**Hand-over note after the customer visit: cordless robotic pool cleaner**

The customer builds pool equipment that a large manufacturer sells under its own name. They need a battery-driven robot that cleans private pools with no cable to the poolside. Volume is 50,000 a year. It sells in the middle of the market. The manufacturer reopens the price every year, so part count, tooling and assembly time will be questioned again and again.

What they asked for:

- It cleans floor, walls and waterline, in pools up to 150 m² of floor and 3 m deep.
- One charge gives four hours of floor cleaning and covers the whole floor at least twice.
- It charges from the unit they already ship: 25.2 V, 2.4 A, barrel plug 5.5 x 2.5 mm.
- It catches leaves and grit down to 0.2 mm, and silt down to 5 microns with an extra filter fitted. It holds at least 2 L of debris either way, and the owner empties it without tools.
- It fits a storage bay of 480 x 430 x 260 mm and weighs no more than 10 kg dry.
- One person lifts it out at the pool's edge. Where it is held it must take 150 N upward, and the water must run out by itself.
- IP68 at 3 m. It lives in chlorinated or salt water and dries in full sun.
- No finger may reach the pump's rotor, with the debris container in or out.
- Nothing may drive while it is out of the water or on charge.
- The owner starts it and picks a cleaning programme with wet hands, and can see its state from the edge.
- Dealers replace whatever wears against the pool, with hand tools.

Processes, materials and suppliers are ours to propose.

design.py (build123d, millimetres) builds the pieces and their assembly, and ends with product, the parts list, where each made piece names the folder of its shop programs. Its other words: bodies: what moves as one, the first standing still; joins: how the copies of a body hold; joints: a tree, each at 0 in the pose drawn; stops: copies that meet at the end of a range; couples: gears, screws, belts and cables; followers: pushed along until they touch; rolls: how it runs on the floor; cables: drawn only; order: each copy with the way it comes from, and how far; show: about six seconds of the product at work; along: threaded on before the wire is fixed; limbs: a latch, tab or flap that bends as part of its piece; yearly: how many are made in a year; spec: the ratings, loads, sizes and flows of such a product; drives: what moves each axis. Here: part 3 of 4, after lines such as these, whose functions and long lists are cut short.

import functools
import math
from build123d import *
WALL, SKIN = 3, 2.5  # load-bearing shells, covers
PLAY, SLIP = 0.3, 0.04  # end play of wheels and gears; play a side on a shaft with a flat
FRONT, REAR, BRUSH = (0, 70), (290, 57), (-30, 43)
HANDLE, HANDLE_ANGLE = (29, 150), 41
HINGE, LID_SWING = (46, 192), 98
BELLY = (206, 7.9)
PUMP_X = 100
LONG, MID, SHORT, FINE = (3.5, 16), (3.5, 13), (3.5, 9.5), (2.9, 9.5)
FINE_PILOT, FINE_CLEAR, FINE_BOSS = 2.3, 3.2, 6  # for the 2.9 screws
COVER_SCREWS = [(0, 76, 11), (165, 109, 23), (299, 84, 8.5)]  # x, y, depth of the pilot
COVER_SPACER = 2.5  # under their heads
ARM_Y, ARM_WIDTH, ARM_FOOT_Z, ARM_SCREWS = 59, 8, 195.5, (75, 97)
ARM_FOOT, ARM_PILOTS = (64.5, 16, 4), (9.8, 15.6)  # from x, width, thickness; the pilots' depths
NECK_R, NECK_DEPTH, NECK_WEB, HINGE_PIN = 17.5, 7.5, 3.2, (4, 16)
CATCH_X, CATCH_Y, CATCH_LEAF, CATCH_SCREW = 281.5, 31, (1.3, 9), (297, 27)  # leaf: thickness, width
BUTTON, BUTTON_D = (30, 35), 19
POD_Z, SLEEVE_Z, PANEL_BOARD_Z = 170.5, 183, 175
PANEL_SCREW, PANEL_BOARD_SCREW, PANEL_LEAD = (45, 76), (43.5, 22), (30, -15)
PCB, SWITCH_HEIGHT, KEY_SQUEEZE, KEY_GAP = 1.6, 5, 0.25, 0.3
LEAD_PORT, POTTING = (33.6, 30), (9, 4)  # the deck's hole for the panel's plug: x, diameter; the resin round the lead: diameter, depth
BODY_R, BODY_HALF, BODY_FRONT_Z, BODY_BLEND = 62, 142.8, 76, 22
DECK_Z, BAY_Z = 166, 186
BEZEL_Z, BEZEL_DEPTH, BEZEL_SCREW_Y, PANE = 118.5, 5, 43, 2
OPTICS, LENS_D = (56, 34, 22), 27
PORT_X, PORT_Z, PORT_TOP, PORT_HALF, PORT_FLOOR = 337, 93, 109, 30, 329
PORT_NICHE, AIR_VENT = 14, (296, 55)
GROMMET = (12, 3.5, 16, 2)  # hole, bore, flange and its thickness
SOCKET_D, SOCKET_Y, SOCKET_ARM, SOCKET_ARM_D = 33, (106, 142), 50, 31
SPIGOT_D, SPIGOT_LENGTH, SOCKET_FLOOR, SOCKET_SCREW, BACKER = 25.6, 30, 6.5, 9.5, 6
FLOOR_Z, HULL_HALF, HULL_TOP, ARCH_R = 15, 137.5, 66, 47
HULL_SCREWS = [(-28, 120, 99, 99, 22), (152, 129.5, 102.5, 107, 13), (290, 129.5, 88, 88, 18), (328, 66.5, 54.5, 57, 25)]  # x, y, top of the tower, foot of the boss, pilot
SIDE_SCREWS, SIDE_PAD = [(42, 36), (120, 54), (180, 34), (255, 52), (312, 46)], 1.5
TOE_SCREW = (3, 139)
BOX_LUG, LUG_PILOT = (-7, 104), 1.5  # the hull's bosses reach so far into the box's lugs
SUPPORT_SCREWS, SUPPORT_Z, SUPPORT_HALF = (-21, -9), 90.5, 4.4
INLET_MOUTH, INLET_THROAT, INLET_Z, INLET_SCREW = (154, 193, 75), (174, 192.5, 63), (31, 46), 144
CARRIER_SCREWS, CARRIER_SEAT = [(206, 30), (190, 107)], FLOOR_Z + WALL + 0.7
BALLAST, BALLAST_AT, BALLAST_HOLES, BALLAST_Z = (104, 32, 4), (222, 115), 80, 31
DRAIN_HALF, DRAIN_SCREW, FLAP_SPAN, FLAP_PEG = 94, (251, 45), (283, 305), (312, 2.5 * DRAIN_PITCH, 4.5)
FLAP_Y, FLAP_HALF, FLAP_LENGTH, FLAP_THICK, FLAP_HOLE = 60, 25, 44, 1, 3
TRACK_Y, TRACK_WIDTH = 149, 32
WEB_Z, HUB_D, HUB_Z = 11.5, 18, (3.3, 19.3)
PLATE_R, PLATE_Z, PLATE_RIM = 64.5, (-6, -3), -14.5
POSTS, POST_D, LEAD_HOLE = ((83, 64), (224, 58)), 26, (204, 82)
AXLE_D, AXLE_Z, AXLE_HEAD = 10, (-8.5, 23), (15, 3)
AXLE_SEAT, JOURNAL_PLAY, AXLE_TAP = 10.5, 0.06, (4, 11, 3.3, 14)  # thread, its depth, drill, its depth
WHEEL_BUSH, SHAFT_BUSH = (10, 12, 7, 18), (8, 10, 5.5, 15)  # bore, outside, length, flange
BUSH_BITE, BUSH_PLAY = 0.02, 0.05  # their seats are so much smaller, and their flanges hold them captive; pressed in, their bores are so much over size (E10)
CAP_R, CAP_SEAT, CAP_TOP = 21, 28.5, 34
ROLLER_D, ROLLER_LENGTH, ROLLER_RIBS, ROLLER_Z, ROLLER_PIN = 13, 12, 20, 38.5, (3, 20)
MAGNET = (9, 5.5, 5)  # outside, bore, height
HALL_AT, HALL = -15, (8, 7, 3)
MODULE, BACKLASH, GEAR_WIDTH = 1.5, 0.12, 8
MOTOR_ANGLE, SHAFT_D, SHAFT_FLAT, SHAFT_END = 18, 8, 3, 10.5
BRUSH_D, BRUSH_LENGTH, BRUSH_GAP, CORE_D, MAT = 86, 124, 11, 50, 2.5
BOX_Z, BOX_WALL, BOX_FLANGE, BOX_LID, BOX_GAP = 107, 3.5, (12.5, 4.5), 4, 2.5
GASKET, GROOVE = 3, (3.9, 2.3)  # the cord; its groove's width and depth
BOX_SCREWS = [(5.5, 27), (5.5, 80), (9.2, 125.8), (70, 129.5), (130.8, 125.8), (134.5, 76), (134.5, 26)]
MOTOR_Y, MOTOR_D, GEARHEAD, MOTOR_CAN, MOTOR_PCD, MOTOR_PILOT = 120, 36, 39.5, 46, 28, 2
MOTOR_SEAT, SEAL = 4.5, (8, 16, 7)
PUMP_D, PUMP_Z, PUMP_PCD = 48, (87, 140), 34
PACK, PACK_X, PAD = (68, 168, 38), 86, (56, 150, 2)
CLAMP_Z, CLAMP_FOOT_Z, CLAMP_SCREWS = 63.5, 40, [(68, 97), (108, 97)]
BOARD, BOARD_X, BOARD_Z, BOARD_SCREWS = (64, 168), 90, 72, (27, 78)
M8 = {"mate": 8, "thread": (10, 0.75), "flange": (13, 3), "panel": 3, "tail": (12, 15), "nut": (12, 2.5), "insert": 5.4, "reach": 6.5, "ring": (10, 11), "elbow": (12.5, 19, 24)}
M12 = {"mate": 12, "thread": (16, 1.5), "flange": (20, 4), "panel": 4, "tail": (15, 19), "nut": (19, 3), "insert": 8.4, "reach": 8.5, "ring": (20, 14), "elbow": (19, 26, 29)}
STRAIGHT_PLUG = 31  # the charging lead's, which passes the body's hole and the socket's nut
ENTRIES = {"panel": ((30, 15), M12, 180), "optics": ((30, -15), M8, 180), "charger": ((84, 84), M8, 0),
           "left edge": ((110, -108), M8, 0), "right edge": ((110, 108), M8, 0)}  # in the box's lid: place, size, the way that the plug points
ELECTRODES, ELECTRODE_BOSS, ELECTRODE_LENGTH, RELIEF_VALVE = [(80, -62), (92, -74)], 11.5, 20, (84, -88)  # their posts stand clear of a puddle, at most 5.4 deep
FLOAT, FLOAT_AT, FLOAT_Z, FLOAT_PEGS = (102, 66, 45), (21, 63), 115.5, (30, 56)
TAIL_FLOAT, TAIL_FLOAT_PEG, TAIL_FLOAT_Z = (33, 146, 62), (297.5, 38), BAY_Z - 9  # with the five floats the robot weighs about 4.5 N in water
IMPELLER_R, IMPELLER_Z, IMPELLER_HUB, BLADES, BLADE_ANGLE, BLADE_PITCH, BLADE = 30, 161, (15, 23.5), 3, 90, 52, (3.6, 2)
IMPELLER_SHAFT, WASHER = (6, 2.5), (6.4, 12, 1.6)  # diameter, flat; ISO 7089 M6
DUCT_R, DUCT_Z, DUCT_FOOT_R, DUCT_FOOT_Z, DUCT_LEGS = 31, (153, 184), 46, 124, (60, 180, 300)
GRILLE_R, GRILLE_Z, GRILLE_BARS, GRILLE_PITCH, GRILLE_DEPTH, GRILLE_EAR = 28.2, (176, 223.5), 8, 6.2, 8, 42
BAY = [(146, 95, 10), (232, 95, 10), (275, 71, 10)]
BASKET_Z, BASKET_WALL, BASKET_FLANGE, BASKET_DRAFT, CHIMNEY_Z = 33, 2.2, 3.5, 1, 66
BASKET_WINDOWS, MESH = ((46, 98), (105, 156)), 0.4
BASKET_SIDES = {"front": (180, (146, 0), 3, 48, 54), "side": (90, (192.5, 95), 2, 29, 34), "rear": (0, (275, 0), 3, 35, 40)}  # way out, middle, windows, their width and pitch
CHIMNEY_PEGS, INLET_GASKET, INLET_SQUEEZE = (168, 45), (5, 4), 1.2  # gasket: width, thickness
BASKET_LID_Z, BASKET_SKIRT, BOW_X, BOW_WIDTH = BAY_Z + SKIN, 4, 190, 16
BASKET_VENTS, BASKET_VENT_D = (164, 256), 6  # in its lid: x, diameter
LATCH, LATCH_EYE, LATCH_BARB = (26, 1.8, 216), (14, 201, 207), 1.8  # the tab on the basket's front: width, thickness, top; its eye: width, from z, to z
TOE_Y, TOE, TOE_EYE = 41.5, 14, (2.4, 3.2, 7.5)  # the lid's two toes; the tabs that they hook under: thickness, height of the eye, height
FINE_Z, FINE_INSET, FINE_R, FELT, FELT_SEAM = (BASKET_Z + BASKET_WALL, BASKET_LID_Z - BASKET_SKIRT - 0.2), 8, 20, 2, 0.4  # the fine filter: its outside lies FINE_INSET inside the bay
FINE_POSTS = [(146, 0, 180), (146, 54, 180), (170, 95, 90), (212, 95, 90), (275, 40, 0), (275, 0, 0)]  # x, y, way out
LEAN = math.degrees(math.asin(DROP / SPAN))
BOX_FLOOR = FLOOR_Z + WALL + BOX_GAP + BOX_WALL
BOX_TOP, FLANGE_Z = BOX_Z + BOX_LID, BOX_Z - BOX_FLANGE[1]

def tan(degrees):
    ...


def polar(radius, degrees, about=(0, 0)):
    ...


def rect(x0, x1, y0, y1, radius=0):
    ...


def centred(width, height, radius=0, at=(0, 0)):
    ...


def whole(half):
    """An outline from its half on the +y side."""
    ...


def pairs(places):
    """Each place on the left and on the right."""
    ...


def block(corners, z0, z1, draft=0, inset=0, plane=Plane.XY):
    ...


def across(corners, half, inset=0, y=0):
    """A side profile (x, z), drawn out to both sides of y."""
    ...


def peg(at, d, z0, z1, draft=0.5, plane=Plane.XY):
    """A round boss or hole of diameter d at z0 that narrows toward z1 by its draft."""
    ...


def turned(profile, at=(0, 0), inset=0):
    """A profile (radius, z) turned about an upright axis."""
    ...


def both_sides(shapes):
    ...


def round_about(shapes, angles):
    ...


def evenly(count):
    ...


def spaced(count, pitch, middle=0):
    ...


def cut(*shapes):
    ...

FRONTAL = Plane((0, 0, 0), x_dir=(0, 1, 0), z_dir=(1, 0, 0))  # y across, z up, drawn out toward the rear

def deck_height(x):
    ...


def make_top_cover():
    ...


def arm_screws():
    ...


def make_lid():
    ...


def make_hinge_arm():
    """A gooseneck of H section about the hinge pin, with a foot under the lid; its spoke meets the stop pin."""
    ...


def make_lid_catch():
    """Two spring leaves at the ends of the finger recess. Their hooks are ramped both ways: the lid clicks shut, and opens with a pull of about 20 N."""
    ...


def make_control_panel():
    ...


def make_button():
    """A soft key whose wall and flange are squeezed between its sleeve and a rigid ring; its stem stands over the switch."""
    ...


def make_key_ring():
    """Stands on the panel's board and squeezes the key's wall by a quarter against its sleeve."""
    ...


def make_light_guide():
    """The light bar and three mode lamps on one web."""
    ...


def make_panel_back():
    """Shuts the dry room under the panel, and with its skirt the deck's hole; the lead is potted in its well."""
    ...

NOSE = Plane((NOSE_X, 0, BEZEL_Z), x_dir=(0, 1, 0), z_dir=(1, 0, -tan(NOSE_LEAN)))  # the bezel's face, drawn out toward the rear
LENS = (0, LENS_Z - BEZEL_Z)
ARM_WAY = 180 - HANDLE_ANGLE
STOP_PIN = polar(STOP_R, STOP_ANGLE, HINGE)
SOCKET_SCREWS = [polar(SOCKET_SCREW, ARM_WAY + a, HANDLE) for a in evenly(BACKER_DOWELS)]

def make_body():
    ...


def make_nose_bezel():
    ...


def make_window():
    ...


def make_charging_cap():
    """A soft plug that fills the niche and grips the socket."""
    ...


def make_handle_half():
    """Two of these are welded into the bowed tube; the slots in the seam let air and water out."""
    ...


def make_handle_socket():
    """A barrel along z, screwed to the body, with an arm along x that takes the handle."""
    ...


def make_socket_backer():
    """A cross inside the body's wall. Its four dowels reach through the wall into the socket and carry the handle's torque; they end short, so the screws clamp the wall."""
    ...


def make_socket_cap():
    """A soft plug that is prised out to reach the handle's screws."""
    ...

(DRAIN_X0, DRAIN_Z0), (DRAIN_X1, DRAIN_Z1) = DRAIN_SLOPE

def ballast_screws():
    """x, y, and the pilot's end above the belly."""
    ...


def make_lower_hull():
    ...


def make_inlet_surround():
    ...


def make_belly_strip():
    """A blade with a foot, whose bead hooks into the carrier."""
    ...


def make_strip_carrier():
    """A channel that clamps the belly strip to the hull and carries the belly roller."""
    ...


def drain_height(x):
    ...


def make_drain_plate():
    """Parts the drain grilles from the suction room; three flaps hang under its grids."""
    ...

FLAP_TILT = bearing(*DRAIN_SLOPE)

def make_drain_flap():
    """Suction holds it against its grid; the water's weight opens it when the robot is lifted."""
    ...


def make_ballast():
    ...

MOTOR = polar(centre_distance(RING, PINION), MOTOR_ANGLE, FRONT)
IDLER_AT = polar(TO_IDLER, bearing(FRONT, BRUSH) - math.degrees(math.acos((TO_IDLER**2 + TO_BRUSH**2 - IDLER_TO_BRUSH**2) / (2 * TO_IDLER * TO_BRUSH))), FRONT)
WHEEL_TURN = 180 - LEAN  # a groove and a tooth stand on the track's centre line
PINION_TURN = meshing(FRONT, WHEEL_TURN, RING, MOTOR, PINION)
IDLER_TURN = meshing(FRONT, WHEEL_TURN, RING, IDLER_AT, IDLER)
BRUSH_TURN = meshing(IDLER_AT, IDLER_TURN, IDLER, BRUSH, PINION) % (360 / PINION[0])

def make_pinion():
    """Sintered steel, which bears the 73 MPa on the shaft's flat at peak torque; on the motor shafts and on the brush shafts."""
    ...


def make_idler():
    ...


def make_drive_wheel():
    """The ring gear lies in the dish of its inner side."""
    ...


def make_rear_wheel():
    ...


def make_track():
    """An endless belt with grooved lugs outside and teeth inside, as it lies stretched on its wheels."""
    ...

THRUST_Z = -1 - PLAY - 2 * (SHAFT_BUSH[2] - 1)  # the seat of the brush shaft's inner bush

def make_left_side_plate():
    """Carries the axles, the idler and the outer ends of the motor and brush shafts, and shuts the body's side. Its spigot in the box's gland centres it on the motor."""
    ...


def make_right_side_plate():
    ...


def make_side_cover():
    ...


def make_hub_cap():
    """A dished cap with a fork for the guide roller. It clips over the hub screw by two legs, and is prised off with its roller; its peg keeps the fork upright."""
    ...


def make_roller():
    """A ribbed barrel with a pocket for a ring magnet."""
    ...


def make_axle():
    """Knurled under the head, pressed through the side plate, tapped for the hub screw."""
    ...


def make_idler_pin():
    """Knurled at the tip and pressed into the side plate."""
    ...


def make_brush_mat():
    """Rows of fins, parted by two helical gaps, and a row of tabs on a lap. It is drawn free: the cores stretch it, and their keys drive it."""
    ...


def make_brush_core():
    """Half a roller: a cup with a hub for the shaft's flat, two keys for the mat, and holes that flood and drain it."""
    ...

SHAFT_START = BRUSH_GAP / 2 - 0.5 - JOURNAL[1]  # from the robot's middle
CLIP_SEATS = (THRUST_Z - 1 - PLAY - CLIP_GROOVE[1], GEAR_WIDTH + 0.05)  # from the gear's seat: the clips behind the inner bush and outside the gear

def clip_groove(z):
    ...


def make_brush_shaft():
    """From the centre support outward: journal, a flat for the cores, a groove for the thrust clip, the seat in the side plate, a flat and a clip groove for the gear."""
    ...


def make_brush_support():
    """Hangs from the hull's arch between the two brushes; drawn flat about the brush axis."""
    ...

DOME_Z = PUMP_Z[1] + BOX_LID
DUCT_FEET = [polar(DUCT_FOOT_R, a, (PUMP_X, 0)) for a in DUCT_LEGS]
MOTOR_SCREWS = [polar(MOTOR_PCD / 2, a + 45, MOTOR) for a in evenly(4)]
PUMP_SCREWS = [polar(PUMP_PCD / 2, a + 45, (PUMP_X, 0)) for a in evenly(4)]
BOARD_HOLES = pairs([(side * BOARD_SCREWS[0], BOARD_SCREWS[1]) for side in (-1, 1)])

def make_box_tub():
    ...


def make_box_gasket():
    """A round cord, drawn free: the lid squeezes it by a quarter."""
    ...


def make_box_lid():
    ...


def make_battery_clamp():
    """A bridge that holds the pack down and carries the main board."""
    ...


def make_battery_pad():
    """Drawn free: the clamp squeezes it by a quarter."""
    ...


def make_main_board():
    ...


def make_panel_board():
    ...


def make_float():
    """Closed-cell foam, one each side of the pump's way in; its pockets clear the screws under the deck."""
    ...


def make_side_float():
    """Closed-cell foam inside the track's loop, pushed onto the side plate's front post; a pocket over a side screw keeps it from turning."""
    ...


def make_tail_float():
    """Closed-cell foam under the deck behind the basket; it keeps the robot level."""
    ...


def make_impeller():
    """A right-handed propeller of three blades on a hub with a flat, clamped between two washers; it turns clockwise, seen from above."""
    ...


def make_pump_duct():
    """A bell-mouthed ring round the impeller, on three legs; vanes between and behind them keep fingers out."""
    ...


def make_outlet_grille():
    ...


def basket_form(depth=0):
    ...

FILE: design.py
def basket_wall(name, side=1):
    """The inner face of one of the basket's walls, at its middle; z points into the basket."""
    way, (x, y), *_ = BASKET_SIDES[name]
    z = (BASKET_WINDOWS[0][0] + BASKET_WINDOWS[1][1]) / 2
    out = Vector(*polar(1, side * way))
    middle = Vector(x, side * y, z) - out * (0.5 + BASKET_WALL + (BASKET_LID_Z - z) * tan(BASKET_DRAFT))
    return Plane(middle, x_dir=Vector(0, 0, 1).cross(-out), z_dir=Vector(0, 0, tan(BASKET_DRAFT)) - out)


BASKET_WALLS = [("front", 1), ("side", -1), ("side", 1), ("rear", 1)]


def basket_windows(name, side=1):
    _, _, count, width, pitch = BASKET_SIDES[name]
    wall = basket_wall(name, side)
    return [block(rect(u - width / 2, u + width / 2, low - wall.origin.Z, high - wall.origin.Z, 3), 0.2, -4, plane=wall) for u in spaced(count, pitch) for low, high in BASKET_WINDOWS]


FLANGE_X = (BAY[0][0] - BASKET_FLANGE, BAY[-1][0] + BASKET_FLANGE)  # the basket's front and rear edges


def latch_eye():
    width, low, high = LATCH_EYE
    return block(rect(-width / 2, width / 2, low, high, 1), FLANGE_X[0] - 2, FLANGE_X[0] + LATCH[1] + 0.2, plane=FRONTAL)


def toe_eyes():
    thick, eye, _ = TOE_EYE
    return [block(centred(TOE + 1, eye, 0, (y, BASKET_LID_Z + eye / 2)), FLANGE_X[1] - thick - 0.1, FLANGE_X[1] + 1, plane=FRONTAL) for y in (-TOE_Y, TOE_Y)]


GASKET_Z = INLET_Z[1] - INLET_SQUEEZE + INLET_GASKET[1]  # the step in the chimney
THROAT, GASKET_PLAN = (rect(INLET_THROAT[0] - more, INLET_THROAT[1] + more, -INLET_THROAT[2] - more, INLET_THROAT[2] + more, 1 + more) for more in (0, INLET_GASKET[0] + 0.2))


def chimney_form(wall=0):
    """Wide below, where it slips over the inlet, and stepped in to the inlet's throat."""
    return block(THROAT, GASKET_Z + wall, BASKET_Z, -0.6, -INLET_GASKET[0] - wall) + block(THROAT, GASKET_Z, CHIMNEY_Z, 0.6, -wall)


def chimney_pegs():
    return [(CHIMNEY_PEGS[0], y) for y in spaced(3, CHIMNEY_PEGS[1])]


def make_basket():
    """A tapered frame with windows for the mesh; its chimney seals on the inlet and carries the flap. A spring tab in front and two eyes behind hold its lid."""
    columns = [block(rect(x - 2.6, INLET_THROAT[0] - 1, y - 1.7, y + 1.7), CHIMNEY_Z, BASKET_Z, -0.5) for x, y in chimney_pegs()]
    (front, rear), (width, thick, top), (eye, _, high) = FLANGE_X, LATCH, TOE_EYE
    latch = across([(front, BAY_Z), (front + thick + 0.1, BAY_Z), (front + thick - 0.15, top - 4), (front + 1, top), (front + 0.25, top)], width) & block(centred(20, width, 0, (front, 0)), BAY_Z, top, 1)
    with BuildPart() as basket:
        add([basket_form(), block(whole(BAY), BASKET_LID_Z, BAY_Z, 0, -BASKET_FLANGE)])
        cut(basket_form(BASKET_WALL).cut(chimney_form(BASKET_WALL), *columns))
        add([latch, *both_sides([block(rect(rear - eye, rear, TOE_Y - TOE / 2 - 6, TOE_Y + TOE / 2 + 6), BASKET_LID_Z, BASKET_LID_Z + high, 1)]), *(peg(s, 3.3, CHIMNEY_Z, CHIMNEY_Z + 4, 1) for s in chimney_pegs())])
        cut(chimney_form(), *(w for wall in BASKET_WALLS for w in basket_windows(*wall)), latch_eye(), *toe_eyes())
    return basket.part


def make_inlet_gasket():
    """Soft closed-cell foam, pushed up into the chimney's step; drawn free: the inlet's rim squeezes it by 30%."""
    with BuildPart() as gasket:
        add(block(GASKET_PLAN, 0, INLET_GASKET[1]) - block(THROAT, 0, INLET_GASKET[1]))
    return gasket.part


def mesh_outline(name):
    _, _, count, width, pitch = BASKET_SIDES[name]
    return centred((count - 1) * pitch + width + 6, BASKET_WINDOWS[1][1] - BASKET_WINDOWS[0][0] + 10, 3)


def mesh_panel(name):
    with BuildPart() as mesh:
        add(block(mesh_outline(name), 0, MESH))
    return mesh.part


def make_front_mesh():
    return mesh_panel("front")


def make_side_mesh():
    return mesh_panel("side")


def make_rear_mesh():
    return mesh_panel("rear")


INLET_FLAP = rect(CHIMNEY_PEGS[0] - 5, INLET_THROAT[1] + 4, -INLET_THROAT[2] - 4, INLET_THROAT[2] + 4, 4)


def make_inlet_flap():
    """Lifts with the flow, and keeps the dirt in when the pump stops."""
    with BuildPart() as flap:
        add(block(INLET_FLAP, 0, FLAP_THICK))
        cut(*(peg(s, FLAP_HOLE, 0, FLAP_THICK, 0) for s in chimney_pegs()))
    return flap.part


def make_flap_bar():
    """Welded onto the chimney's pegs, it clamps the inlet flap's edge."""
    with BuildPart() as bar:
        add(block(centred(7, 2 * CHIMNEY_PEGS[1] + 24, 2, (CHIMNEY_PEGS[0], 0)), 0, SKIN, 1))
        cut(*(peg(s, FLAP_HOLE + 0.2, 0, SKIN, 1) for s in chimney_pegs()))
    return bar.part


FINE_PLAN = whole([(x, y, FINE_R) for x, y, _ in BAY])


def make_fine_frame():
    """A ring that fills the basket, on posts that stiffen the felt; the lid's skirt keeps it down."""
    low, high = FINE_Z
    rim = FINE_INSET + FELT
    places = [Pos(x, side * y) * Rot(0, 0, side * way) for x, y, way in FINE_POSTS for side in ((-1, 1) if y else (1,))]
    post = block(rect(-rim - 4.6, -rim, -5, 5), high, low, 0.55)
    with BuildPart() as frame:
        add(block(whole(BAY), high, high - SKIN, 0, 0.85 + BASKET_WALL))
        add([block(FINE_PLAN, high - SKIN, high - 14, 0.6, rim - 0.1), *(place * post for place in places)])
        cut(block(FINE_PLAN, high - 14, high, 1, rim + 1.8).cut(*(place * post for place in places)))
    return frame.part


def make_fine_felt():
    """A band of needle felt, 3 microns, closed on the front post."""
    with BuildPart() as felt:
        add(block(FINE_PLAN, FINE_Z[0], FINE_Z[1] - SKIN, 0, FINE_INSET))
        cut(block(FINE_PLAN, *FINE_Z, 0, FINE_INSET + FELT), block(centred(40, FELT_SEAM, 0, (BAY[0][0], 0)), *FINE_Z))
    return felt.part


def under_bow(length):
    top, x = BASKET_LID_Z + SKIN, BOW_X - BOW_WIDTH / 2
    return block([(-38.4, top + 1.8), (38.4, top + 1.8), (33.6, top + 19, 5), (-33.6, top + 19, 5)], x, x + length, -0.6, plane=FRONTAL)


LUG_X = FLANGE_X[0] + LATCH[1] + 0.4  # the face of the basket lid's lug


def make_basket_lid():
    """Its toes hook into the basket's eyes and its barb into the spring tab, which a thumb pushes forward to open it; the basket is lifted out by the bow, whose ribs lead to all three.
    Two vents let out the air above the mesh."""
    top, rear, (width, low, high) = BASKET_LID_Z + SKIN, FLANGE_X[1], LATCH_EYE
    tip, ledge = LUG_X - 0.4 - LATCH_BARB, high - 0.2
    lug = [(LUG_X, top - 1), (LUG_X + 12, top - 1), (LUG_X + 3, ledge), (tip, ledge), (tip, ledge - 1), (LUG_X - 0.2, low + 0.5)]
    bow = [(-42, top - 1), (-36, top + 22, 8), (36, top + 22, 8), (42, top - 1)]
    skirt = block(whole(BAY), BASKET_LID_Z, BASKET_LID_Z - BASKET_SKIRT, 1, 0.8 + BASKET_WALL) - block(whole(BAY), BASKET_LID_Z, BASKET_LID_Z - BASKET_SKIRT, -1, 2.5 + BASKET_WALL)
    frame = rect(LUG_X + 4, rear - 8, -TOE_Y - 1, TOE_Y + 1, 2)
    ribs = block(frame, top, top + 8, 0.6) - block(rect(LUG_X + 6, rear, 1 - TOE_Y, TOE_Y - 1, 0.5), top, top + 8, -0.6)
    with BuildPart() as lid:
        add([block(whole(BAY), BASKET_LID_Z, top, 0, -BASKET_FLANGE), skirt])
        cut(block(rect(rear - TOE_EYE[0] - 0.6, rear + 1, -100, 100), BASKET_LID_Z, top), block(rect(130, LUG_X, -LATCH[0] / 2 - 1, LATCH[0] / 2 + 1), BASKET_LID_Z, top))
        add([ribs, *both_sides([block(rect(rear - 6, rear + 0.5, TOE_Y - TOE / 2, TOE_Y + TOE / 2, 1), BASKET_LID_Z, top)])])
        add([across(lug, width) & block(centred(40, width - 1, 0, (LUG_X, 0)), top - 1, high, 0.6), block(bow, BOW_X - 10, BOW_X + 10, plane=FRONTAL) & block(centred(BOW_WIDTH, 100, 0, (BOW_X, 0)), top - 1, top + 23, 1)])
        cut(under_bow(BOW_WIDTH), block(rect(LUG_X + SKIN, LUG_X + 14, 2.3 - width / 2, width / 2 - 2.3), top, high, -0.6) - ribs)
        cut(*(peg((x, 0), BASKET_VENT_D, top, BASKET_LID_Z, 1) for x in BASKET_VENTS))
    return lid.part


# Bought parts


def cross_recess(z, size):
    return [block(centred(*s), z, z - 0.55 * size, 8) for s in ((size, 0.26 * size), (0.26 * size, size))]


def make_tapping_screw(size):
    d, length = size
    head, high = 0.945 * d, 0.83 * d
    with BuildPart() as screw:
        add(turned([(0, -length), (0.1 * d, -length), (d / 2, 0.8 * d - length), (d / 2, 0), (head, 0), (head, 0.58 * high), (0.68 * head, high), (0, high)]))
        cut(*cross_recess(high, d))
    return screw.part


def make_sealing_screw(length=10):
    """M3, pan head, with an O-ring in a groove under the head."""
    with BuildPart() as screw:
        add(turned([(0, -length), (1.15, -length), (1.5, 0.4 - length), (1.5, 0), (2.8, 0), (2.8, 1.1), (1.6, 2.4), (0, 2.4)]))
        cut(*cross_recess(2.4, 3))
    return screw.part


def hexagon(flats, z0, z1):
    return block([polar(flats / math.sqrt(3), a) for a in evenly(6)], z0, z1)


def make_hub_screw():
    """ISO 7380 M4 x 10."""
    with BuildPart() as screw:
        add(turned([(0, -10), (1.55, -10), (2, -9.5), (2, 0), (3.8, 0), (3.8, 0.4), (3, 1.5), (1.7, 2.2), (0, 2.2)]))
        cut(hexagon(2.5, 0.9, 2.2))
    return screw.part


def make_impeller_nut():
    """ISO 7040 M6."""
    with BuildPart() as nut:
        add([hexagon(10, 0, 5.2), turned([(0, 5), (4.7, 5), (4.7, 6), (4, 7), (0, 7)])])
        cut(peg((0, 0), 6, 0, 7, 0))
    return nut.part


def make_washer():
    bore, outside, thick = WASHER
    with BuildPart() as washer:
        add(turned(rect(bore / 2, outside / 2, 0, thick)))
    return washer.part


def make_electrode_nut():
    """ISO 4032 M3."""
    with BuildPart() as nut:
        add(hexagon(5.5, 0, 2.4))
        cut(peg((0, 0), 3, 0, 2.4, 0))
    return nut.part


def make_dowel(size):
    """ISO 2338."""
    r, length = size[0] / 2, size[1]
    with BuildPart() as pin:
        add(turned([(0, 0), (0.8 * r, 0), (r, 0.2 * r), (r, length - 0.2 * r), (0.8 * r, length), (0, length)]))
    return pin.part


def make_knurled_pin(size):
    """A dowel with a straight knurl at its far end."""
    r, length = size[0] / 2, size[1]
    with BuildPart() as pin:
        add(make_dowel(size))
        cut(*round_about([block([(r - 0.2, 0), (r + 0.1, -0.3), (r + 0.1, 0.3)], length - 4, length)], evenly(12)))
    return pin.part


def make_e_clip():
    """DIN 6799 for a groove of 6; it opens toward +x."""
    with BuildPart() as clip:
        add(turned(rect(3, 6, 0, 0.7)))
        cut(block([(0, -2.6), (2, -2.6), (7, -3.6), (7, 3.6), (2, 2.6), (0, 2.6)], 0, 0.7))
    return clip.part


def make_bush(size):
    bore, (outside, length, flange) = size[0] + BUSH_PLAY, size[1:]
    with BuildPart() as bush:
        add(turned([(bore / 2, 1 - length), (outside / 2 - 0.4, 1 - length), (outside / 2, 1.7 - length), (outside / 2, 0), (flange / 2, 0), (flange / 2, 1), (bore / 2 + 0.3, 1), (bore / 2, 0.7)]))
    return bush.part


def make_shaft_seal():
    """The sprung lip faces the water, toward +z; lip and rubber jacket are drawn free. Two stand in a row with grease between them, and go on over a fitting sleeve."""
    r, outside, width = SEAL[0] / 2, SEAL[1] / 2 + 0.1, SEAL[2]
    with BuildPart() as seal:
        add(turned([(r + 0.8, 0), (outside - 0.3, 0), (outside, 0.7), (outside, width), (outside - 1, width), (outside - 1, 2), (r + 1.8, 2), (r + 2.1, 6.4), (r + 1.2, 6.4), (r - 0.2, 5), (r + 0.8, 2)]))
    return seal.part


def make_drive_motor():
    """Brushless motor with Hall sensors and a planetary head; the face is at z = 0."""
    r, end = MOTOR_D / 2, -GEARHEAD - MOTOR_CAN
    with BuildPart() as motor:
        add(turned([(0, end), (r - 0.2, end, 1), (r - 0.2, -GEARHEAD), (r, -GEARHEAD), (r, -0.4), (r - 0.4, 0), (SEAL[1] / 2 - 0.05, 0), (SEAL[1] / 2 - 0.05, MOTOR_PILOT), (0, MOTOR_PILOT)]))
        add(block(centred(8, 18, 1, (8, 0)), end - 5, end))  # the lead's outlet
        cut(peg((0, 0), SHAFT_D + 0.2, -14, MOTOR_PILOT, 0), *(peg(polar(MOTOR_PCD / 2, a + 45), 3, -7, 0, 0) for a in evenly(4)))
    return motor.part


def make_drive_motor_shaft():
    gear = TRACK_Y - MOTOR_Y
    r, end = SHAFT_D / 2 - 0.02, gear + SHAFT_END
    with BuildPart() as shaft:
        add(turned([(0, -13.8), (r, -13.8), (r, end - 0.5), (r - 0.5, end), (0, end)]))
        cut(block(rect(SHAFT_FLAT, 5, -5, 5), gear, end), clip_groove(gear + CLIP_SEATS[1]))
    return shaft.part


def make_pump_motor():
    """Brushless, with two ball bearings; the face is at z = 0."""
    r, end = PUMP_D / 2, PUMP_Z[0] - PUMP_Z[1]
    with BuildPart() as motor:
        add(turned([(0, end), (r, end, 1.5), (r, end + 8), (r - 0.4, end + 8), (r - 0.4, -9), (r, -9), (r, -0.6), (r - 0.6, 0), (SEAL[1] / 2 - 0.05, 0), (SEAL[1] / 2 - 0.05, MOTOR_PILOT), (0, MOTOR_PILOT)]))
        cut(peg((0, 0), SHAFT_D + 0.2, end + 4, MOTOR_PILOT, 0), *(peg(polar(PUMP_PCD / 2, a + 45), 3, -8, 0, 0) for a in evenly(4)))
    return motor.part


IMPELLER_TOP = IMPELLER_Z + IMPELLER_HUB[1]
PUMP_THREAD = (IMPELLER_TOP - PUMP_Z[1] - 1, IMPELLER_TOP - PUMP_Z[1] + WASHER[2] + 9)


def make_pump_motor_shaft():
    """Stepped for the impeller, with a flat and a thread; the step's chamfer leads the seals' lips on."""
    r, start, shoulder, (d, flat), end = SHAFT_D / 2 - 0.02, PUMP_Z[0] - PUMP_Z[1] + 4.2, IMPELLER_Z - WASHER[2] - PUMP_Z[1], IMPELLER_SHAFT, PUMP_THREAD[1]
    with BuildPart() as shaft:
        add(turned([(0, start), (r, start), (r, shoulder - 0.8), (r - 0.3, shoulder), (d / 2, shoulder), (d / 2, end - 0.5), (d / 2 - 0.5, end), (0, end)]))
        cut(block(rect(flat, 5, -5, 5), shoulder + 1, end))
    return shaft.part


def make_battery():
    """Eighteen 18650 cells, two high and nine abreast, sleeved with their protection board."""
    x, y, high = PACK
    with BuildPart() as pack:
        add(block(rect(-y / 2, y / 2, 0, high, 9), -x / 2, x / 2, plane=FRONTAL))
        cut(*(peg((u, z), 2.4, -x / 2, x / 2, 0, FRONTAL) for u in spaced(8, 18.5) for z in (0, high)))
    return pack.part


def make_desiccant():
    with BuildPart() as packet:
        add(block(centred(36, 14, 2), 0, 8))
    return packet.part


def make_entry_socket(size):
    """A panel socket with a sealing ring under its flange, which seats on z = 0."""
    thread, (flange, face), (tail, cups), insert = size["thread"][0] / 2, size["flange"], size["tail"], size["insert"] / 2
    mate, floor = size["mate"] / 2, face - size["reach"] - 0.5
    with BuildPart() as socket:
        add(turned([(0, -cups), (insert - 0.6, -cups), (insert - 0.6, -tail), (thread, -tail), (thread, 0), (flange / 2, 0), (flange / 2, face - 0.4), (flange / 2 - 0.4, face), (mate, face), (mate, floor), (insert, floor), (insert, face - 0.5), (0, face - 0.5)]))
    return socket.part


def make_entry_nut(size):
    with BuildPart() as nut:
        add(hexagon(size["nut"][0], 0, size["nut"][1]))
        cut(peg((0, 0), size["thread"][0], 0, size["nut"][1], 0))
    return nut.part


def make_entry_plug(size):
    """An angled plug; the threaded ring's end is at z = 0, and the lead leaves toward +x through a sealing nut."""
    mate, reach, (ring, top), (d, height, arm), cup = size["mate"] / 2, size["reach"], size["ring"], size["elbow"], size["insert"] / 2 + 0.1
    outlet = Plane((0, 0, height), z_dir=(1, 0, 0))
    with BuildPart() as plug:
        add(turned([(0, reach + 0.5), (cup, reach + 0.5), (cup, 0), (mate - 0.4, 0), (mate, 0.4), (mate, reach), (ring / 2, reach), (ring / 2, top), (d / 2, top), (d / 2, height + d / 2, 3), (0, height + d / 2)]))
        add([peg((0, 0), d - 0.6, 0, arm - 10, 0, outlet), outlet * hexagon(d - 3, arm - 10, arm)])
    return plug.part


def make_straight_plug():
    """M8; the threaded ring's end is at z = 0."""
    mate, reach, (ring, top), cup = M8["mate"] / 2, M8["reach"], M8["ring"], M8["insert"] / 2 + 0.1
    with BuildPart() as plug:
        add(turned([(0, reach + 0.5), (cup, reach + 0.5), (cup, 0), (mate - 0.4, 0), (mate, 0.4), (mate, reach), (ring / 2, reach), (ring / 2, top), (ring / 2 - 0.4, top), (ring / 2 - 0.4, STRAIGHT_PLUG - 8), (3, STRAIGHT_PLUG), (0, STRAIGHT_PLUG)]))
    return plug.part


def make_relief_valve():
    """Lets gas out of the box at 0.5 bar, and nothing in; it seats on z = 0 with a sealing ring."""
    with BuildPart() as valve:
        add([turned(rect(0, M8["thread"][0] / 2, -8, 0)), hexagon(13, 0, 3), turned([(0, 3), (6, 3), (6, 7, 1), (0, 7)])])
        cut(peg((0, 0), 5, -8, 2, 0))
    return valve.part


def make_potting():
    with BuildPart() as resin:
        add(peg((0, 0), POTTING[0], 0, POTTING[1], 1))
        cut(peg((0, 0), 4, 0, POTTING[1], 0))
    return resin.part


def make_grommet():
    """Slit on one side, it is put round the lead after the sensor has passed the hole; its tapered lip snaps through a panel between z = 0 and -WALL."""
    hole, bore, flange, thick = GROMMET
    with BuildPart() as grommet:
        add(turned([(bore / 2, thick, 0.4), (flange / 2, thick, 0.8), (flange / 2, 0), (hole / 2, 0), (hole / 2, -WALL), (hole / 2 + 0.8, -WALL), (hole / 2 - 0.5, -WALL - thick), (bore / 2, -WALL - thick, 0.4)]))
    return grommet.part


def make_locknut():
    """M12 x 1.5."""
    with BuildPart() as nut:
        add(hexagon(17, 0, 4))
        cut(peg((0, 0), 12, 0, 4, 0))
    return nut.part


def make_charging_socket():
    """Sealed barrel socket 5.5 x 2.5 with an M12 x 1.5 shank; the panel's face is at z = 0."""
    with BuildPart() as socket:
        add(turned([(0, -18), (4.5, -18), (4.5, -10), (6, -10), (6, 0), (8, 0), (8, 3), (7.4, 3.8), (2.9, 3.8), (2.9, -6), (1.25, -6), (1.25, 1.5), (0, 2)]))
    return socket.part


def make_optics():
    """Sealed camera module with two ears; its face is at z = 0, the lens looks to -z."""
    width, height, depth = OPTICS
    seat = PANE + WALL - BEZEL_DEPTH - PANE
    with BuildPart() as optics:
        add([block(centred(width, height, 5), 0, depth), block(centred(2 * BEZEL_SCREW_Y + 10, 11, 5), 2.2, 4.7), *(peg((y, 0), 9.6, seat, 2.2, 0) for y in (-BEZEL_SCREW_Y, BEZEL_SCREW_Y))])
        cut(turned([(0, 0), (LENS_D / 2, 0), (LENS_D / 2, 0.8), (11.5, 1), (6.5, 4.5), (5.5, 4.5), (4, 3.2), (2, 2.6), (0, 2.4)]))
        cut(*(s for y in (-BEZEL_SCREW_Y, BEZEL_SCREW_Y) for s in (peg((y, 0), FINE_BOSS + 0.3, seat, 2.2, 0), peg((y, 0), FINE_CLEAR, 0, 5, 0))))
    return optics.part


def make_hall_sensor():
    with BuildPart() as sensor:
        add(block(centred(*HALL[:2], 1), 0, HALL[2]))
    return sensor.part


def make_magnet():
    with BuildPart() as magnet:
        add(turned(rect(MAGNET[1] / 2, MAGNET[0] / 2, 0, MAGNET[2])))
    return magnet.part


# Places

SIDES, UP, DOWN = (-1, 1), (0, 0, 1), (0, 0, -1)  # left, right


def facing(point, way=UP):
    return Location(Plane(tuple(point), z_dir=tuple(way)))


def at(place, z, way=UP):
    return facing((place[0], place[1], z), way) if way != UP else Pos(place[0], place[1], z)


def flank(side, place, z=0, turn=0, inward=False):
    """Where a piece of the running gear sits: z outward from the track's inner edge, its x turned as seen from the left."""
    x, up = polar(1, turn)
    return Location(Plane((place[0], side * (TRACK_Y + z), place[1]), x_dir=(x, 0, up), z_dir=(0, -side if inward else side, 0)))


def upright(side):
    return 0 if side < 0 else 180


def plug_place(name):
    place, size, way = ENTRIES[name]
    return Pos(*place, BOX_TOP + size["flange"][1] - size["reach"]) * Rot(0, 0, way)


HUBS = [(side, axle) for side in SIDES for axle in (FRONT, REAR)]
GEAR_SHAFTS = [(side, place, turn) for side in SIDES for place, turn in ((MOTOR, PINION_TURN), (BRUSH, BRUSH_TURN))]
HANDLE_PLANE = Plane((HANDLE[0], 0, HANDLE[1]), x_dir=(0, 1, 0), z_dir=(math.sin(math.radians(HANDLE_ANGLE)), 0, math.cos(math.radians(HANDLE_ANGLE))))
FLAP_PLANE = Plane((FLAP_PEG[0], 0, drain_height(FLAP_PEG[0])), x_dir=(1, 0, tan(FLAP_TILT)), z_dir=(-tan(FLAP_TILT), 0, 1))
OPTICS_PLACE = NOSE.location * Pos(*LENS, BEZEL_DEPTH + PANE)
PORT = Location(FRONTAL) * Pos(0, PORT_Z, PORT_FLOOR - PORT_NICHE * tan(0.6)) * Rot(-0.6, 0, 0)
HALL_PLACE = polar(HALL_AT, -LEAN, REAR)
EDGE_ENTRIES = ("left edge", "right edge")
BRUSH_ENDS = (BRUSH_GAP / 2, BRUSH_GAP / 2 + BRUSH_LENGTH)

if __name__ == "__main__":
    long_screw, mid_screw, short_screw, fine_screw = (make_tapping_screw(size) for size in (LONG, MID, SHORT, FINE))
    sealing_screw, hub_screw, e_clip, seal, grommet = make_sealing_screw(), make_hub_screw(), make_e_clip(), make_shaft_seal(), make_grommet()
    m8_socket, m8_nut, m8_plug = make_entry_socket(M8), make_entry_nut(M8), make_entry_plug(M8)
    wheel_bush, shaft_bush, roller_pin, hinge_pin, washer = make_bush(WHEEL_BUSH), make_bush(SHAFT_BUSH), make_knurled_pin(ROLLER_PIN), make_knurled_pin(HINGE_PIN), make_washer()
    electrode, electrode_nut, key_ring, side_float = make_sealing_screw(ELECTRODE_LENGTH), make_electrode_nut(), make_key_ring(), make_side_float()
    motor, motor_shaft, hall_sensor, magnet = make_drive_motor(), make_drive_motor_shaft(), make_hall_sensor(), make_magnet()
    arm, button, foam, ballast, flap, side_mesh = make_hinge_arm(), make_button(), make_float(), make_ballast(), make_drain_flap(), make_side_mesh()
    handle_half, socket, socket_cap, backer = make_handle_half(), make_handle_socket(), make_socket_cap(), make_socket_backer()
    track, side_cover, drive_wheel, rear_wheel, pinion, idler, idler_pin = make_track(), make_side_cover(), make_drive_wheel(), make_rear_wheel(), make_pinion(), make_idler(), make_idler_pin()
    axle, hub_cap, roller, mat, core, brush_shaft = make_axle(), make_hub_cap(), make_roller(), make_brush_mat(), make_brush_core(), make_brush_shaft()
    rollers = [flank(side, a, ROLLER_Z, upright(side)) * Rot(-90, 0, 0) for side, a in HUBS]

    assembly = Compound(children=[
        make_lower_hull(),  # Lower hull-1
        make_inlet_surround(),  # Inlet surround-1
        at((INLET_SCREW, 0), FLOOR_Z + 3.2, DOWN) * short_screw,  # Inlet screw-1
        make_strip_carrier(),  # Strip carrier-1
        make_belly_strip(),  # Belly strip-1
        facing((BELLY[0], 0, BELLY[1]), (0, 1, 0)) * roller,  # Belly roller-1
        facing((BELLY[0], -ROLLER_PIN[1] / 2, BELLY[1]), (0, 1, 0)) * make_dowel(ROLLER_PIN),  # Belly pin-1
        *[at(s, CARRIER_SEAT) * fine_screw for s in pairs(CARRIER_SCREWS)],  # Carrier screw
        make_drain_plate(),  # Drain plate-1
        *[FLAP_PLANE.location * Pos(0, y, -FLAP_THICK) * flap for y in spaced(3, FLAP_Y)],  # Drain flap
        *[at(s, DRAIN_Z0 + SKIN) * short_screw for s in pairs([DRAIN_SCREW])],  # Drain screw
        *[at(s, BALLAST_Z) * ballast for s in pairs([BALLAST_AT])],  # Ballast
        *[at(s, BALLAST_Z + BALLAST[2]) * mid_screw for s in ballast_screws()],  # Ballast screw
        Location(Plane.XZ) * Pos(*BRUSH) * make_brush_support(),  # Brush support-1
        *[at((x, 0), SUPPORT_Z + WALL) * mid_screw for x in SUPPORT_SCREWS],  # Support screw
        make_box_tub(),  # Box tub-1
        *[flank(side, MOTOR, MOTOR_Y - TRACK_Y) * motor for side in SIDES],  # Drive motor
        *[flank(side, MOTOR, MOTOR_Y - TRACK_Y, PINION_TURN) * motor_shaft for side in SIDES],  # Drive motor shaft
        *[flank(side, s, MOTOR_Y + MOTOR_SEAT - TRACK_Y) * sealing_screw for side in SIDES for s in MOTOR_SCREWS],  # Motor screw
        *[flank(side, MOTOR, MOTOR_Y + MOTOR_PILOT + k * SEAL[2] - TRACK_Y) * seal for side in SIDES for k in range(2)],  # Drive seal
        Pos(PACK_X, 0, BOX_FLOOR) * make_battery(),  # Battery-1
        Pos(BOARD_X - 2, 0, CLAMP_Z - PAD[2]) * make_battery_pad(),  # Battery pad-1
        make_battery_clamp(),  # Battery clamp-1
        *[at(s, CLAMP_FOOT_Z + SKIN) * mid_screw for s in pairs(CLAMP_SCREWS)],  # Clamp screw
        Pos(PACK_X, 112, BOX_FLOOR) * make_desiccant(),  # Desiccant-1
        Pos(BOARD_X, 0, BOARD_Z) * make_main_board(),  # Main board-1
        *[Pos(BOARD_X + x, y, BOARD_Z + PCB) * fine_screw for x, y in BOARD_HOLES],  # Board screw
        Pos(0, 0, BOX_Z - GROOVE[1]) * make_box_gasket(),  # Box gasket-1
        make_box_lid(),  # Box lid-1
        *[at(s, BOX_TOP) * mid_screw for s in pairs(BOX_SCREWS)],  # Box screw
        *[at(s, BOX_Z) * mid_screw for s in pairs([BOX_LUG])],  # Lug screw
        at(ENTRIES["panel"][0], BOX_TOP) * make_entry_socket(M12),  # Panel entry-1
        at(ENTRIES["panel"][0], BOX_TOP - M12["panel"], DOWN) * make_entry_nut(M12),  # Panel entry nut-1
        plug_place("panel") * make_entry_plug(M12),  # Panel plug-1
        at(ENTRIES["optics"][0], BOX_TOP) * m8_socket,  # Optics entry-1
        at(ENTRIES["charger"][0], BOX_TOP) * m8_socket,  # Charger entry-1
        *[at(ENTRIES[name][0], BOX_TOP) * m8_socket for name in EDGE_ENTRIES],  # Edge entry
        at(RELIEF_VALVE, BOX_TOP) * make_relief_valve(),  # Relief valve-1
        *[at(s, BOX_TOP - M8["panel"], DOWN) * m8_nut for s in (*(s for s, size, _ in ENTRIES.values() if size is M8), RELIEF_VALVE)],  # Entry nut
        plug_place("optics") * m8_plug,  # Optics plug-1
        plug_place("charger") * make_straight_plug(),  # Charger plug-1
        *[plug_place(name) * m8_plug for name in EDGE_ENTRIES],  # Edge plug
        *[at(s, BOX_TOP + ELECTRODE_BOSS) * electrode for s in ELECTRODES],  # Water electrode
        *[at(s, BOX_Z, DOWN) * electrode_nut for s in ELECTRODES],  # Electrode nut
        Pos(PUMP_X, 0, PUMP_Z[1]) * make_pump_motor(),  # Pump motor-1
        Pos(PUMP_X, 0, PUMP_Z[1]) * make_pump_motor_shaft(),  # Pump motor shaft-1
        *[at(s, DOME_Z) * sealing_screw for s in PUMP_SCREWS],  # Pump screw
        *[Pos(PUMP_X, 0, PUMP_Z[1] + MOTOR_PILOT + k * SEAL[2]) * seal for k in range(2)],  # Pump seal
        Pos(PUMP_X, 0, IMPELLER_Z) * make_impeller(),  # Impeller-1
        *[Pos(PUMP_X, 0, z) * washer for z in (IMPELLER_Z - WASHER[2], IMPELLER_TOP)],  # Impeller washer
        Pos(PUMP_X, 0, IMPELLER_TOP + WASHER[2]) * make_impeller_nut(),  # Impeller nut-1
        Pos(PUMP_X, 0, 0) * make_pump_duct(),  # Pump duct-1

        *[at(s, DUCT_FOOT_Z + WALL) * mid_screw for s in DUCT_FEET],  # Duct screw
        *[at(s, FLOAT_Z) * foam for s in pairs([FLOAT_AT])],  # Float
        make_body(),  # Body-1
        Pos(TAIL_FLOAT_PEG[0], 0, TAIL_FLOAT_Z) * Rot(180, 0, 0) * make_tail_float(),  # Tail float-1
        *[at(s, s[2] - WALL, DOWN) * long_screw for s in pairs(HULL_SCREWS)],  # Hull screw
        NOSE.location * make_nose_bezel(),  # Nose bezel-1
        NOSE.location * Pos(*LENS, BEZEL_DEPTH) * make_window(),  # Window-1
        OPTICS_PLACE * make_optics(),  # Optical sensor-1
        *[OPTICS_PLACE * Pos(side * BEZEL_SCREW_Y, 0, 4.7) * fine_screw for side in SIDES],  # Optics screw
        PORT * make_charging_socket(),  # Charging socket-1
        PORT * Pos(0, 0, -WALL - 4.03) * make_locknut(),  # Socket nut-1
        PORT * make_charging_cap(),  # Charging cap-1
        *[HANDLE_PLANE.location * Rot(0, turn, 0) * handle_half for turn in (0, 180)],  # Handle half
        *[flank(side, HANDLE, SOCKET_Y[0] - TRACK_Y, ARM_WAY) * socket for side in SIDES],  # Handle socket
        *[flank(side, HANDLE, SOCKET_Y[1] - TRACK_Y) * socket_cap for side in SIDES],  # Socket cap
        *[flank(side, HANDLE, SOCKET_Y[0] - WALL - TRACK_Y, ARM_WAY, inward=True) * backer for side in SIDES],  # Socket backer
        *[flank(side, s, SOCKET_Y[0] + SOCKET_FLOOR - TRACK_Y) * mid_screw for side in SIDES for s in SOCKET_SCREWS],  # Handle screw
        Pos(PUMP_X, 0, 0) * make_outlet_grille(),  # Outlet grille-1
        *[at(s, GRILLE_Z[0] + SKIN) * fine_screw for s in pairs([(PUMP_X, GRILLE_EAR)])],  # Grille screw
        make_basket(),  # Basket-1
        basket_wall("front").location * make_front_mesh(),  # Front mesh-1
        *[basket_wall("side", side).location * side_mesh for side in SIDES],  # Side mesh
        basket_wall("rear").location * make_rear_mesh(),  # Rear mesh-1
        Pos(0, 0, GASKET_Z - INLET_GASKET[1]) * make_inlet_gasket(),  # Inlet gasket-1
        Pos(0, 0, CHIMNEY_Z) * make_inlet_flap(),  # Inlet flap-1
        Pos(0, 0, CHIMNEY_Z + FLAP_THICK) * make_flap_bar(),  # Flap bar-1
        make_fine_frame(),  # Fine filter frame-1
        make_fine_felt(),  # Fine filter felt-1
        make_basket_lid(),  # Basket lid-1
        make_lid(),  # Lid-1
        *[Location(Plane.XZ) * Pos(*HINGE, -side * ARM_Y) * arm for side in SIDES],  # Hinge arm
        *[at(s, ARM_FOOT_Z - ARM_FOOT[2], DOWN) * mid_screw for s in arm_screws()],  # Arm screw
        *[flank(side, HINGE, ARM_Y - HINGE_PIN[1] / 2 - TRACK_Y) * hinge_pin for side in SIDES],  # Hinge pin
        *[flank(side, STOP_PIN, ARM_Y + HINGE_PIN[1] / 2 - TRACK_Y, inward=True) * hinge_pin for side in SIDES],  # Stop pin
        make_lid_catch(),  # Lid catch-1
        *[at(s, BAY_Z + SKIN) * fine_screw for s in pairs([CATCH_SCREW])],  # Catch screw
        make_control_panel(),  # Control panel-1
        *[at(s, 0) * button for s in pairs([BUTTON])],  # Button
        *[at(s, 0) * key_ring for s in pairs([BUTTON])],  # Key ring
        make_light_guide(),  # Light guide-1
        Pos(0, 0, PANEL_BOARD_Z) * make_panel_board(),  # Panel board-1
        *[at(s, PANEL_BOARD_Z, DOWN) * fine_screw for s in pairs([PANEL_BOARD_SCREW])],  # Panel board screw
        make_panel_back(),  # Panel back-1
        at(PANEL_LEAD, POD_Z - 2) * make_potting(),  # Panel potting-1
        *[at(s, DECK_Z - WALL, DOWN) * mid_screw for s in pairs([PANEL_SCREW])],  # Panel screw
        make_top_cover(),  # Top cover-1
        *[at(s, deck_height(s[0]) - WALL - COVER_SPACER, DOWN) * mid_screw for s in pairs(COVER_SCREWS)],  # Cover screw
        *[flank(side, BRUSH, SHAFT_START - TRACK_Y, BRUSH_TURN) * brush_shaft for side in SIDES],  # Brush shaft
        *[flank(side, BRUSH, y - TRACK_Y, BRUSH_TURN, y > BRUSH_GAP) * core for side in SIDES for y in BRUSH_ENDS],  # Brush core
        *[Location(Plane.XZ) * Pos(*BRUSH, z) * Rot(0, 0, BRUSH_TURN) * mat for z in (BRUSH_ENDS[0], -BRUSH_ENDS[1])],  # Brush mat
        Location(Plane.XZ.offset(TRACK_Y)) * make_left_side_plate(),  # Left side plate-1
        Location(Plane.XZ.offset(-TRACK_Y)) * make_right_side_plate(),  # Right side plate-1
        *[flank(side, LEAD_HOLE, PLATE_Z[1]) * grommet for side in SIDES],  # Side grommet
        *[flank(side, s, PLATE_Z[1] + SIDE_PAD) * mid_screw for side in SIDES for s in SIDE_SCREWS],  # Side screw
        *[at(s, FRONT[1] - BODY_R, DOWN) * short_screw for s in pairs([TOE_SCREW])],  # Toe screw
        *[flank(side, a, AXLE_Z[0]) * axle for side, a in HUBS],  # Axle
        *[flank(side, place, -1 - PLAY) * shaft_bush for side, place, _ in GEAR_SHAFTS],  # Shaft bush
        *[flank(side, BRUSH, THRUST_Z, inward=True) * shaft_bush for side in SIDES],  # Thrust bush
        *[flank(side, BRUSH, CLIP_SEATS[0] + 0.02, BRUSH_TURN) * e_clip for side in SIDES],  # Thrust clip
        *[flank(side, place, 0, turn) * pinion for side, place, turn in GEAR_SHAFTS],  # Pinion
        *[flank(side, place, CLIP_SEATS[1] + 0.02, turn) * e_clip for side, place, turn in GEAR_SHAFTS],  # Pinion clip
        *[flank(side, IDLER_AT, 0, IDLER_TURN) * idler for side in SIDES],  # Idler gear
        *[flank(side, IDLER_AT, GEAR_WIDTH + PLAY, inward=True) * idler_pin for side in SIDES],  # Idler pin
        *[flank(side, FRONT, 0, WHEEL_TURN) * drive_wheel for side in SIDES],  # Drive wheel
        *[flank(side, REAR, 0, -LEAN) * rear_wheel for side in SIDES],  # Rear wheel
        *[flank(side, a, z, inward=z == HUB_Z[0]) * wheel_bush for side, a in HUBS for z in HUB_Z],  # Wheel bush
        *[flank(side, FRONT, 0, -LEAN) * track for side in SIDES],  # Track
        *[flank(side, POSTS[0], PLATE_Z[1], -LEAN) * side_float for side in SIDES],  # Side float
        *[flank(side, FRONT, 0, -LEAN) * side_cover for side in SIDES],  # Side cover
        *[flank(side, HALL_PLACE, CAP_SEAT - 2 - HALL[2], -LEAN) * hall_sensor for side in SIDES],  # Hall sensor
        *[flank(side, a, 0, upright(side)) * hub_cap for side, a in HUBS],  # Hub cap
        *[flank(side, a, AXLE_Z[1] + 2) * hub_screw for side, a in HUBS],  # Hub screw
        *[place * roller for place in rollers],  # Guide roller
        *[place * Pos(0, 0, ROLLER_LENGTH / 2 - MAGNET[2] - 0.5) * magnet for place in rollers],  # Roller magnet
        *[place * Pos(0, 0, -ROLLER_PIN[1] / 2) * roller_pin for place in rollers],  # Roller pin
    ])


def named(piece, *numbers):
    return [f"{piece}-{n}" for n in numbers]


def every(piece, count):
    return named(piece, *range(1, count + 1))


def made(folder, material, finish, **more):
    return {"folder": folder, "material": material, "finish": finish, **more}


def stainless(name):
    return {"bought": name, "material": "stainless steel 316", "finish": "stainless steel"}


def tapping(size):
    return stainless(f"TAPPING {size[0]}x{size[1]}")


def thread(male, d, pitch, z0, z1, place=(0, 0)):
    return {"male": male, "d": d, "pitch": pitch, "from": [*place, z0], "to": [*place, z1]}


def entry(size, pins, rating, grams, coding="A"):
    face, (d, pitch) = size["flange"][1], size["thread"]
    return {**stainless(f"circular connector M{size['mate']} {coding}, {pins} pins, panel, front mount, IP68, {rating}"), "grams": grams,
            "threads": [thread(True, d, pitch, 0, -size["tail"][0]), thread(False, size["mate"], 1, face, face - size["reach"] - 0.5)]}


def entry_nut(size, grams):
    return {**stainless("panel nut M{} x {}".format(*size["thread"])), "grams": grams, "threads": [thread(False, *size["thread"], 0, size["nut"][1])]}


def entry_plug(size, pins, rating, grams, coding="A", form="angled"):
    return {"bought": f"circular cable plug M{size['mate']} {coding}, {pins} pins, {form}, stainless ring, IP68, {rating}", "material": "PBT", "finish": "black plastic", "grams": grams,
            "threads": [thread(True, size["mate"], 1, size["reach"], 0)]}


def put(copies, way=None, travel=40):
    return {"put": [copies] if isinstance(copies, str) else copies, **({"from": list(way), "travel": travel} if way else {})}


def group(name, *steps):
    return {"group": name, "steps": list(steps)}


def hinge(name, moves, point, axis, on="frame", **more):
    return {"name": name, "type": "hinge", "on": on, "moves": moves, "at": list(point), "axis": list(axis), **more}


BLACK, GLOSS, GREY, BLUE, WHITE = "#26282b plastic", "#0b0c0e plastic", "#6c6d6f plastic", "#1450e6 plastic", "#e8e6df plastic"
DRIVE_MOTOR = "brushless planetary gear motor 36 mm, 21.6 V, 17 W, 110 rpm, 1.5 N m, 51:1, Hall encoder"
PUMP_MOTOR = "brushless pump motor 48 mm, 21.6 V, 80 W, 3000 rpm, 0.25 N m, Hall encoder"
SOCKET = "sealed DC charging socket 5.5 x 2.5, M12, with potted lead, IP68, 30 V 5 A"
SEALING_SCREW = {**stainless("sealing screw M3x10, pan head, cross recess, with O-ring and locking patch"), "threads": [thread(True, 3, 0.5, 0, -10)]}
SHAFT_SEAL = {"bought": "rotary shaft seal 8 x 16 x 7, type A, FKM, stainless spring", "material": "rubber FKM", "finish": "#5a3b2e rubber", "grams": 2.5}
GEAR_BUSH = {"bought": "flanged plain bush 8 x 10 x 5.5, flange 15, plastic", "material": "acetal with solid lubricant", "finish": "dark grey plastic", "grams": 0.4}
KNURLED_PIN = "dowel pin {} x {}, knurled at one end"

pieces = {
    "Lower hull": made("lower_hull", "ASA", BLACK),
    "Body": made("body", "ASA", BLACK),
    "Top cover": made("top_cover", "ASA", "#7d7e80 paint"),
    "Lid": made("lid", "PC-ABS", GLOSS),
    "Control panel": made("control_panel", "PC", GLOSS),
    "Panel back": made("panel_back", "PC", GLOSS),
    "Button": made("button", "TPU", BLACK),
    "Key ring": made("key_ring", "PC", BLACK),
    "Light guide": made("light_guide", "PC", "#7cc8ff plastic"),
    "Hinge arm": made("hinge_arm", "PBT-GF30", BLACK),
    "Lid catch": made("lid_catch", "acetal (POM)", BLACK),
    "Nose bezel": made("nose_bezel", "PC", GLOSS),
    "Window": made("window", "PC", "clear"),
    "Charging cap": made("charging_cap", "TPU", BLACK),
    "Handle half": made("handle_half", "ASA", "#38393b plastic"),
    "Handle socket": made("handle_socket", "ASA", BLACK),
    "Socket cap": made("socket_cap", "TPU", BLACK),
    "Socket backer": made("socket_backer", "PBT-GF30", BLACK),
    "Inlet surround": made("inlet_surround", "ASA", BLACK),
    "Strip carrier": made("strip_carrier", "ASA", BLACK),
    "Belly strip": made("belly_strip", "TPE", "#2d2e30 rubber"),
    "Belly roller": made("roller", "TPU", "#45464a plastic"),
    "Drain plate": made("drain_plate", "ASA", BLACK),
    "Drain flap": made("drain_flap", "rubber EPDM", "black rubber"),
    "Ballast": made("ballast", "stainless steel 316", "stainless steel"),
    "Brush support": made("brush_support", "acetal (POM)", BLACK),
    "Brush shaft": made("brush_shaft", "stainless steel 316", "stainless steel"),
    "Brush core": made("brush_core", "ABS", BLACK),
    "Brush mat": made("brush_mat", "TPE", BLUE),
    "Left side plate": made("left_side_plate", "PBT-GF30", BLACK),
    "Right side plate": made("right_side_plate", "PBT-GF30", BLACK),
    "Axle": made("axle", "stainless steel 316", "stainless steel", threads=[thread(False, AXLE_TAP[0], 0.7, AXLE_Z[1] - AXLE_Z[0], AXLE_Z[1] - AXLE_Z[0] - AXLE_TAP[1])]),
    "Idler pin": made("idler_pin", "stainless steel 316", "stainless steel"),
    "Pinion": made("pinion", "sintered stainless steel", "stainless steel"),
    "Idler gear": made("idler", "acetal (POM)", WHITE),
    "Drive wheel": made("drive_wheel", "acetal (POM)", "#1b1c1e plastic"),
    "Rear wheel": made("rear_wheel", "acetal (POM)", "#1b1c1e plastic"),
    "Track": made("track", "TPU", GREY, set=True),
    "Side cover": made("side_cover", "ASA", "#2e3033 plastic"),
    "Hub cap": made("hub_cap", "acetal (POM)", BLACK),
    "Guide roller": made("roller", "TPU", "#35363a plastic"),
    "Box tub": made("box_tub", "PBT-GF30", "#3a3d42 plastic"),
    "Box lid": made("box_lid", "PBT-GF30", "#3a3d42 plastic"),
    "Box gasket": made("box_gasket", "silicone", "#c8552b rubber"),
    "Battery clamp": made("battery_clamp", "PC-ABS V0", "#8d9094 plastic"),
    "Battery pad": made("battery_pad", "foam", "#303030 foam"),
    "Main board": made("main_board", "FR4", "green"),
    "Panel board": made("panel_board", "FR4", "green"),
    "Float": made("float", "foam", "#dcdcd6 foam"),
    "Side float": made("side_float", "foam", "#303030 foam"),
    "Tail float": made("tail_float", "foam", "#dcdcd6 foam"),
    "Impeller": made("impeller", "PA6-GF30", "#55585c plastic"),
    "Pump duct": made("pump_duct", "ABS", BLACK),
    "Outlet grille": made("outlet_grille", "ASA", "#404246 plastic"),
    "Basket": made("basket", "PP", "#9a9ea3 plastic"),
    "Basket lid": made("basket_lid", "PP", "#9a9ea3 plastic"),
    "Front mesh": made("front_mesh", "fabric", "#f0f0ec fabric"),  # woven polyester, 180 microns
    "Side mesh": made("side_mesh", "fabric", "#f0f0ec fabric"),
    "Rear mesh": made("rear_mesh", "fabric", "#f0f0ec fabric"),
    "Fine filter frame": made("fine_frame", "PP", "#9a9ea3 plastic"),
    "Fine filter felt": made("fine_felt", "felt", "#f4f4f0 felt"),  # polyester
    "Inlet gasket": made("inlet_gasket", "foam", "#303030 foam"),  # EPDM sponge
    "Inlet flap": made("inlet_flap", "rubber EPDM", "black rubber"),
    "Flap bar": made("flap_bar", "PP", "#9a9ea3 plastic"),
    "Drive motor": {"bought": DRIVE_MOTOR, "material": "steel", "finish": "steel", "grams": 390, "threads": [thread(False, 3, 0.5, 0, -7, polar(MOTOR_PCD / 2, a + 45)) for a in evenly(4)]},
    "Drive motor shaft": {"bought": DRIVE_MOTOR, "material": "stainless steel 316", "finish": "stainless steel", "grams": 20},
    "Pump motor": {"bought": PUMP_MOTOR, "material": "steel", "finish": "steel", "grams": 440, "threads": [thread(False, 3, 0.5, 0, -8, polar(PUMP_PCD / 2, a + 45)) for a in evenly(4)]},
    "Pump motor shaft": {"bought": PUMP_MOTOR, "material": "stainless steel 316", "finish": "stainless steel", "grams": 38, "threads": [thread(True, 6, 1, *PUMP_THREAD)]},
    "Battery": {"bought": "lithium-ion battery pack 6S3P 18650, 21.6 V 10.5 Ah 227 Wh, with protection board and thermistor", "material": "cells in a PVC sleeve", "finish": "#2f6db5 plastic", "grams": 1004},
    "Optical sensor": {"bought": "sealed camera module, IP68, 5 V 0.6 W", "material": "PC", "finish": "#1b1d21 plastic", "grams": 48},
    "Hall sensor": {"bought": "potted digital Hall sensor, IP68, 5 V", "material": "epoxy", "finish": "black plastic", "grams": 1},
    "Roller magnet": {"bought": "ring magnet 9 x 5.5 x 5, diametral, epoxy coated", "material": "neodymium", "finish": "black", "grams": 1.5},
    "Charging socket": {"bought": SOCKET, "material": "PA6", "finish": "black plastic", "grams": 7, "threads": [thread(True, 12, 1.5, 0, -10)]},
    "Socket nut": {"bought": "locknut M12 x 1.5, nylon", "material": "PA6", "finish": "light grey plastic", "grams": 1, "threads": [thread(False, 12, 1.5, 0, 4)]},
    "Panel entry": entry(M12, 8, "30 V, 2 A", 21),
    "Panel entry nut": entry_nut(M12, 2.8),
    "Panel plug": entry_plug(M12, 8, "30 V, 2 A", 23),
    "Optics entry": entry(M8, 4, "30 V, 3 A", 6.3),
    "Optics plug": entry_plug(M8, 4, "30 V, 3 A", 6),
    "Charger entry": entry(M8, 4, "30 V, 4 A", 6.3, "D"),
    "Charger plug": entry_plug(M8, 4, "30 V, 4 A", 5, "D", "straight"),
    "Edge entry": entry(M8, 3, "60 V, 3 A", 6.2),
    "Edge plug": entry_plug(M8, 3, "60 V, 3 A", 6),
    "Entry nut": entry_nut(M8, 1),
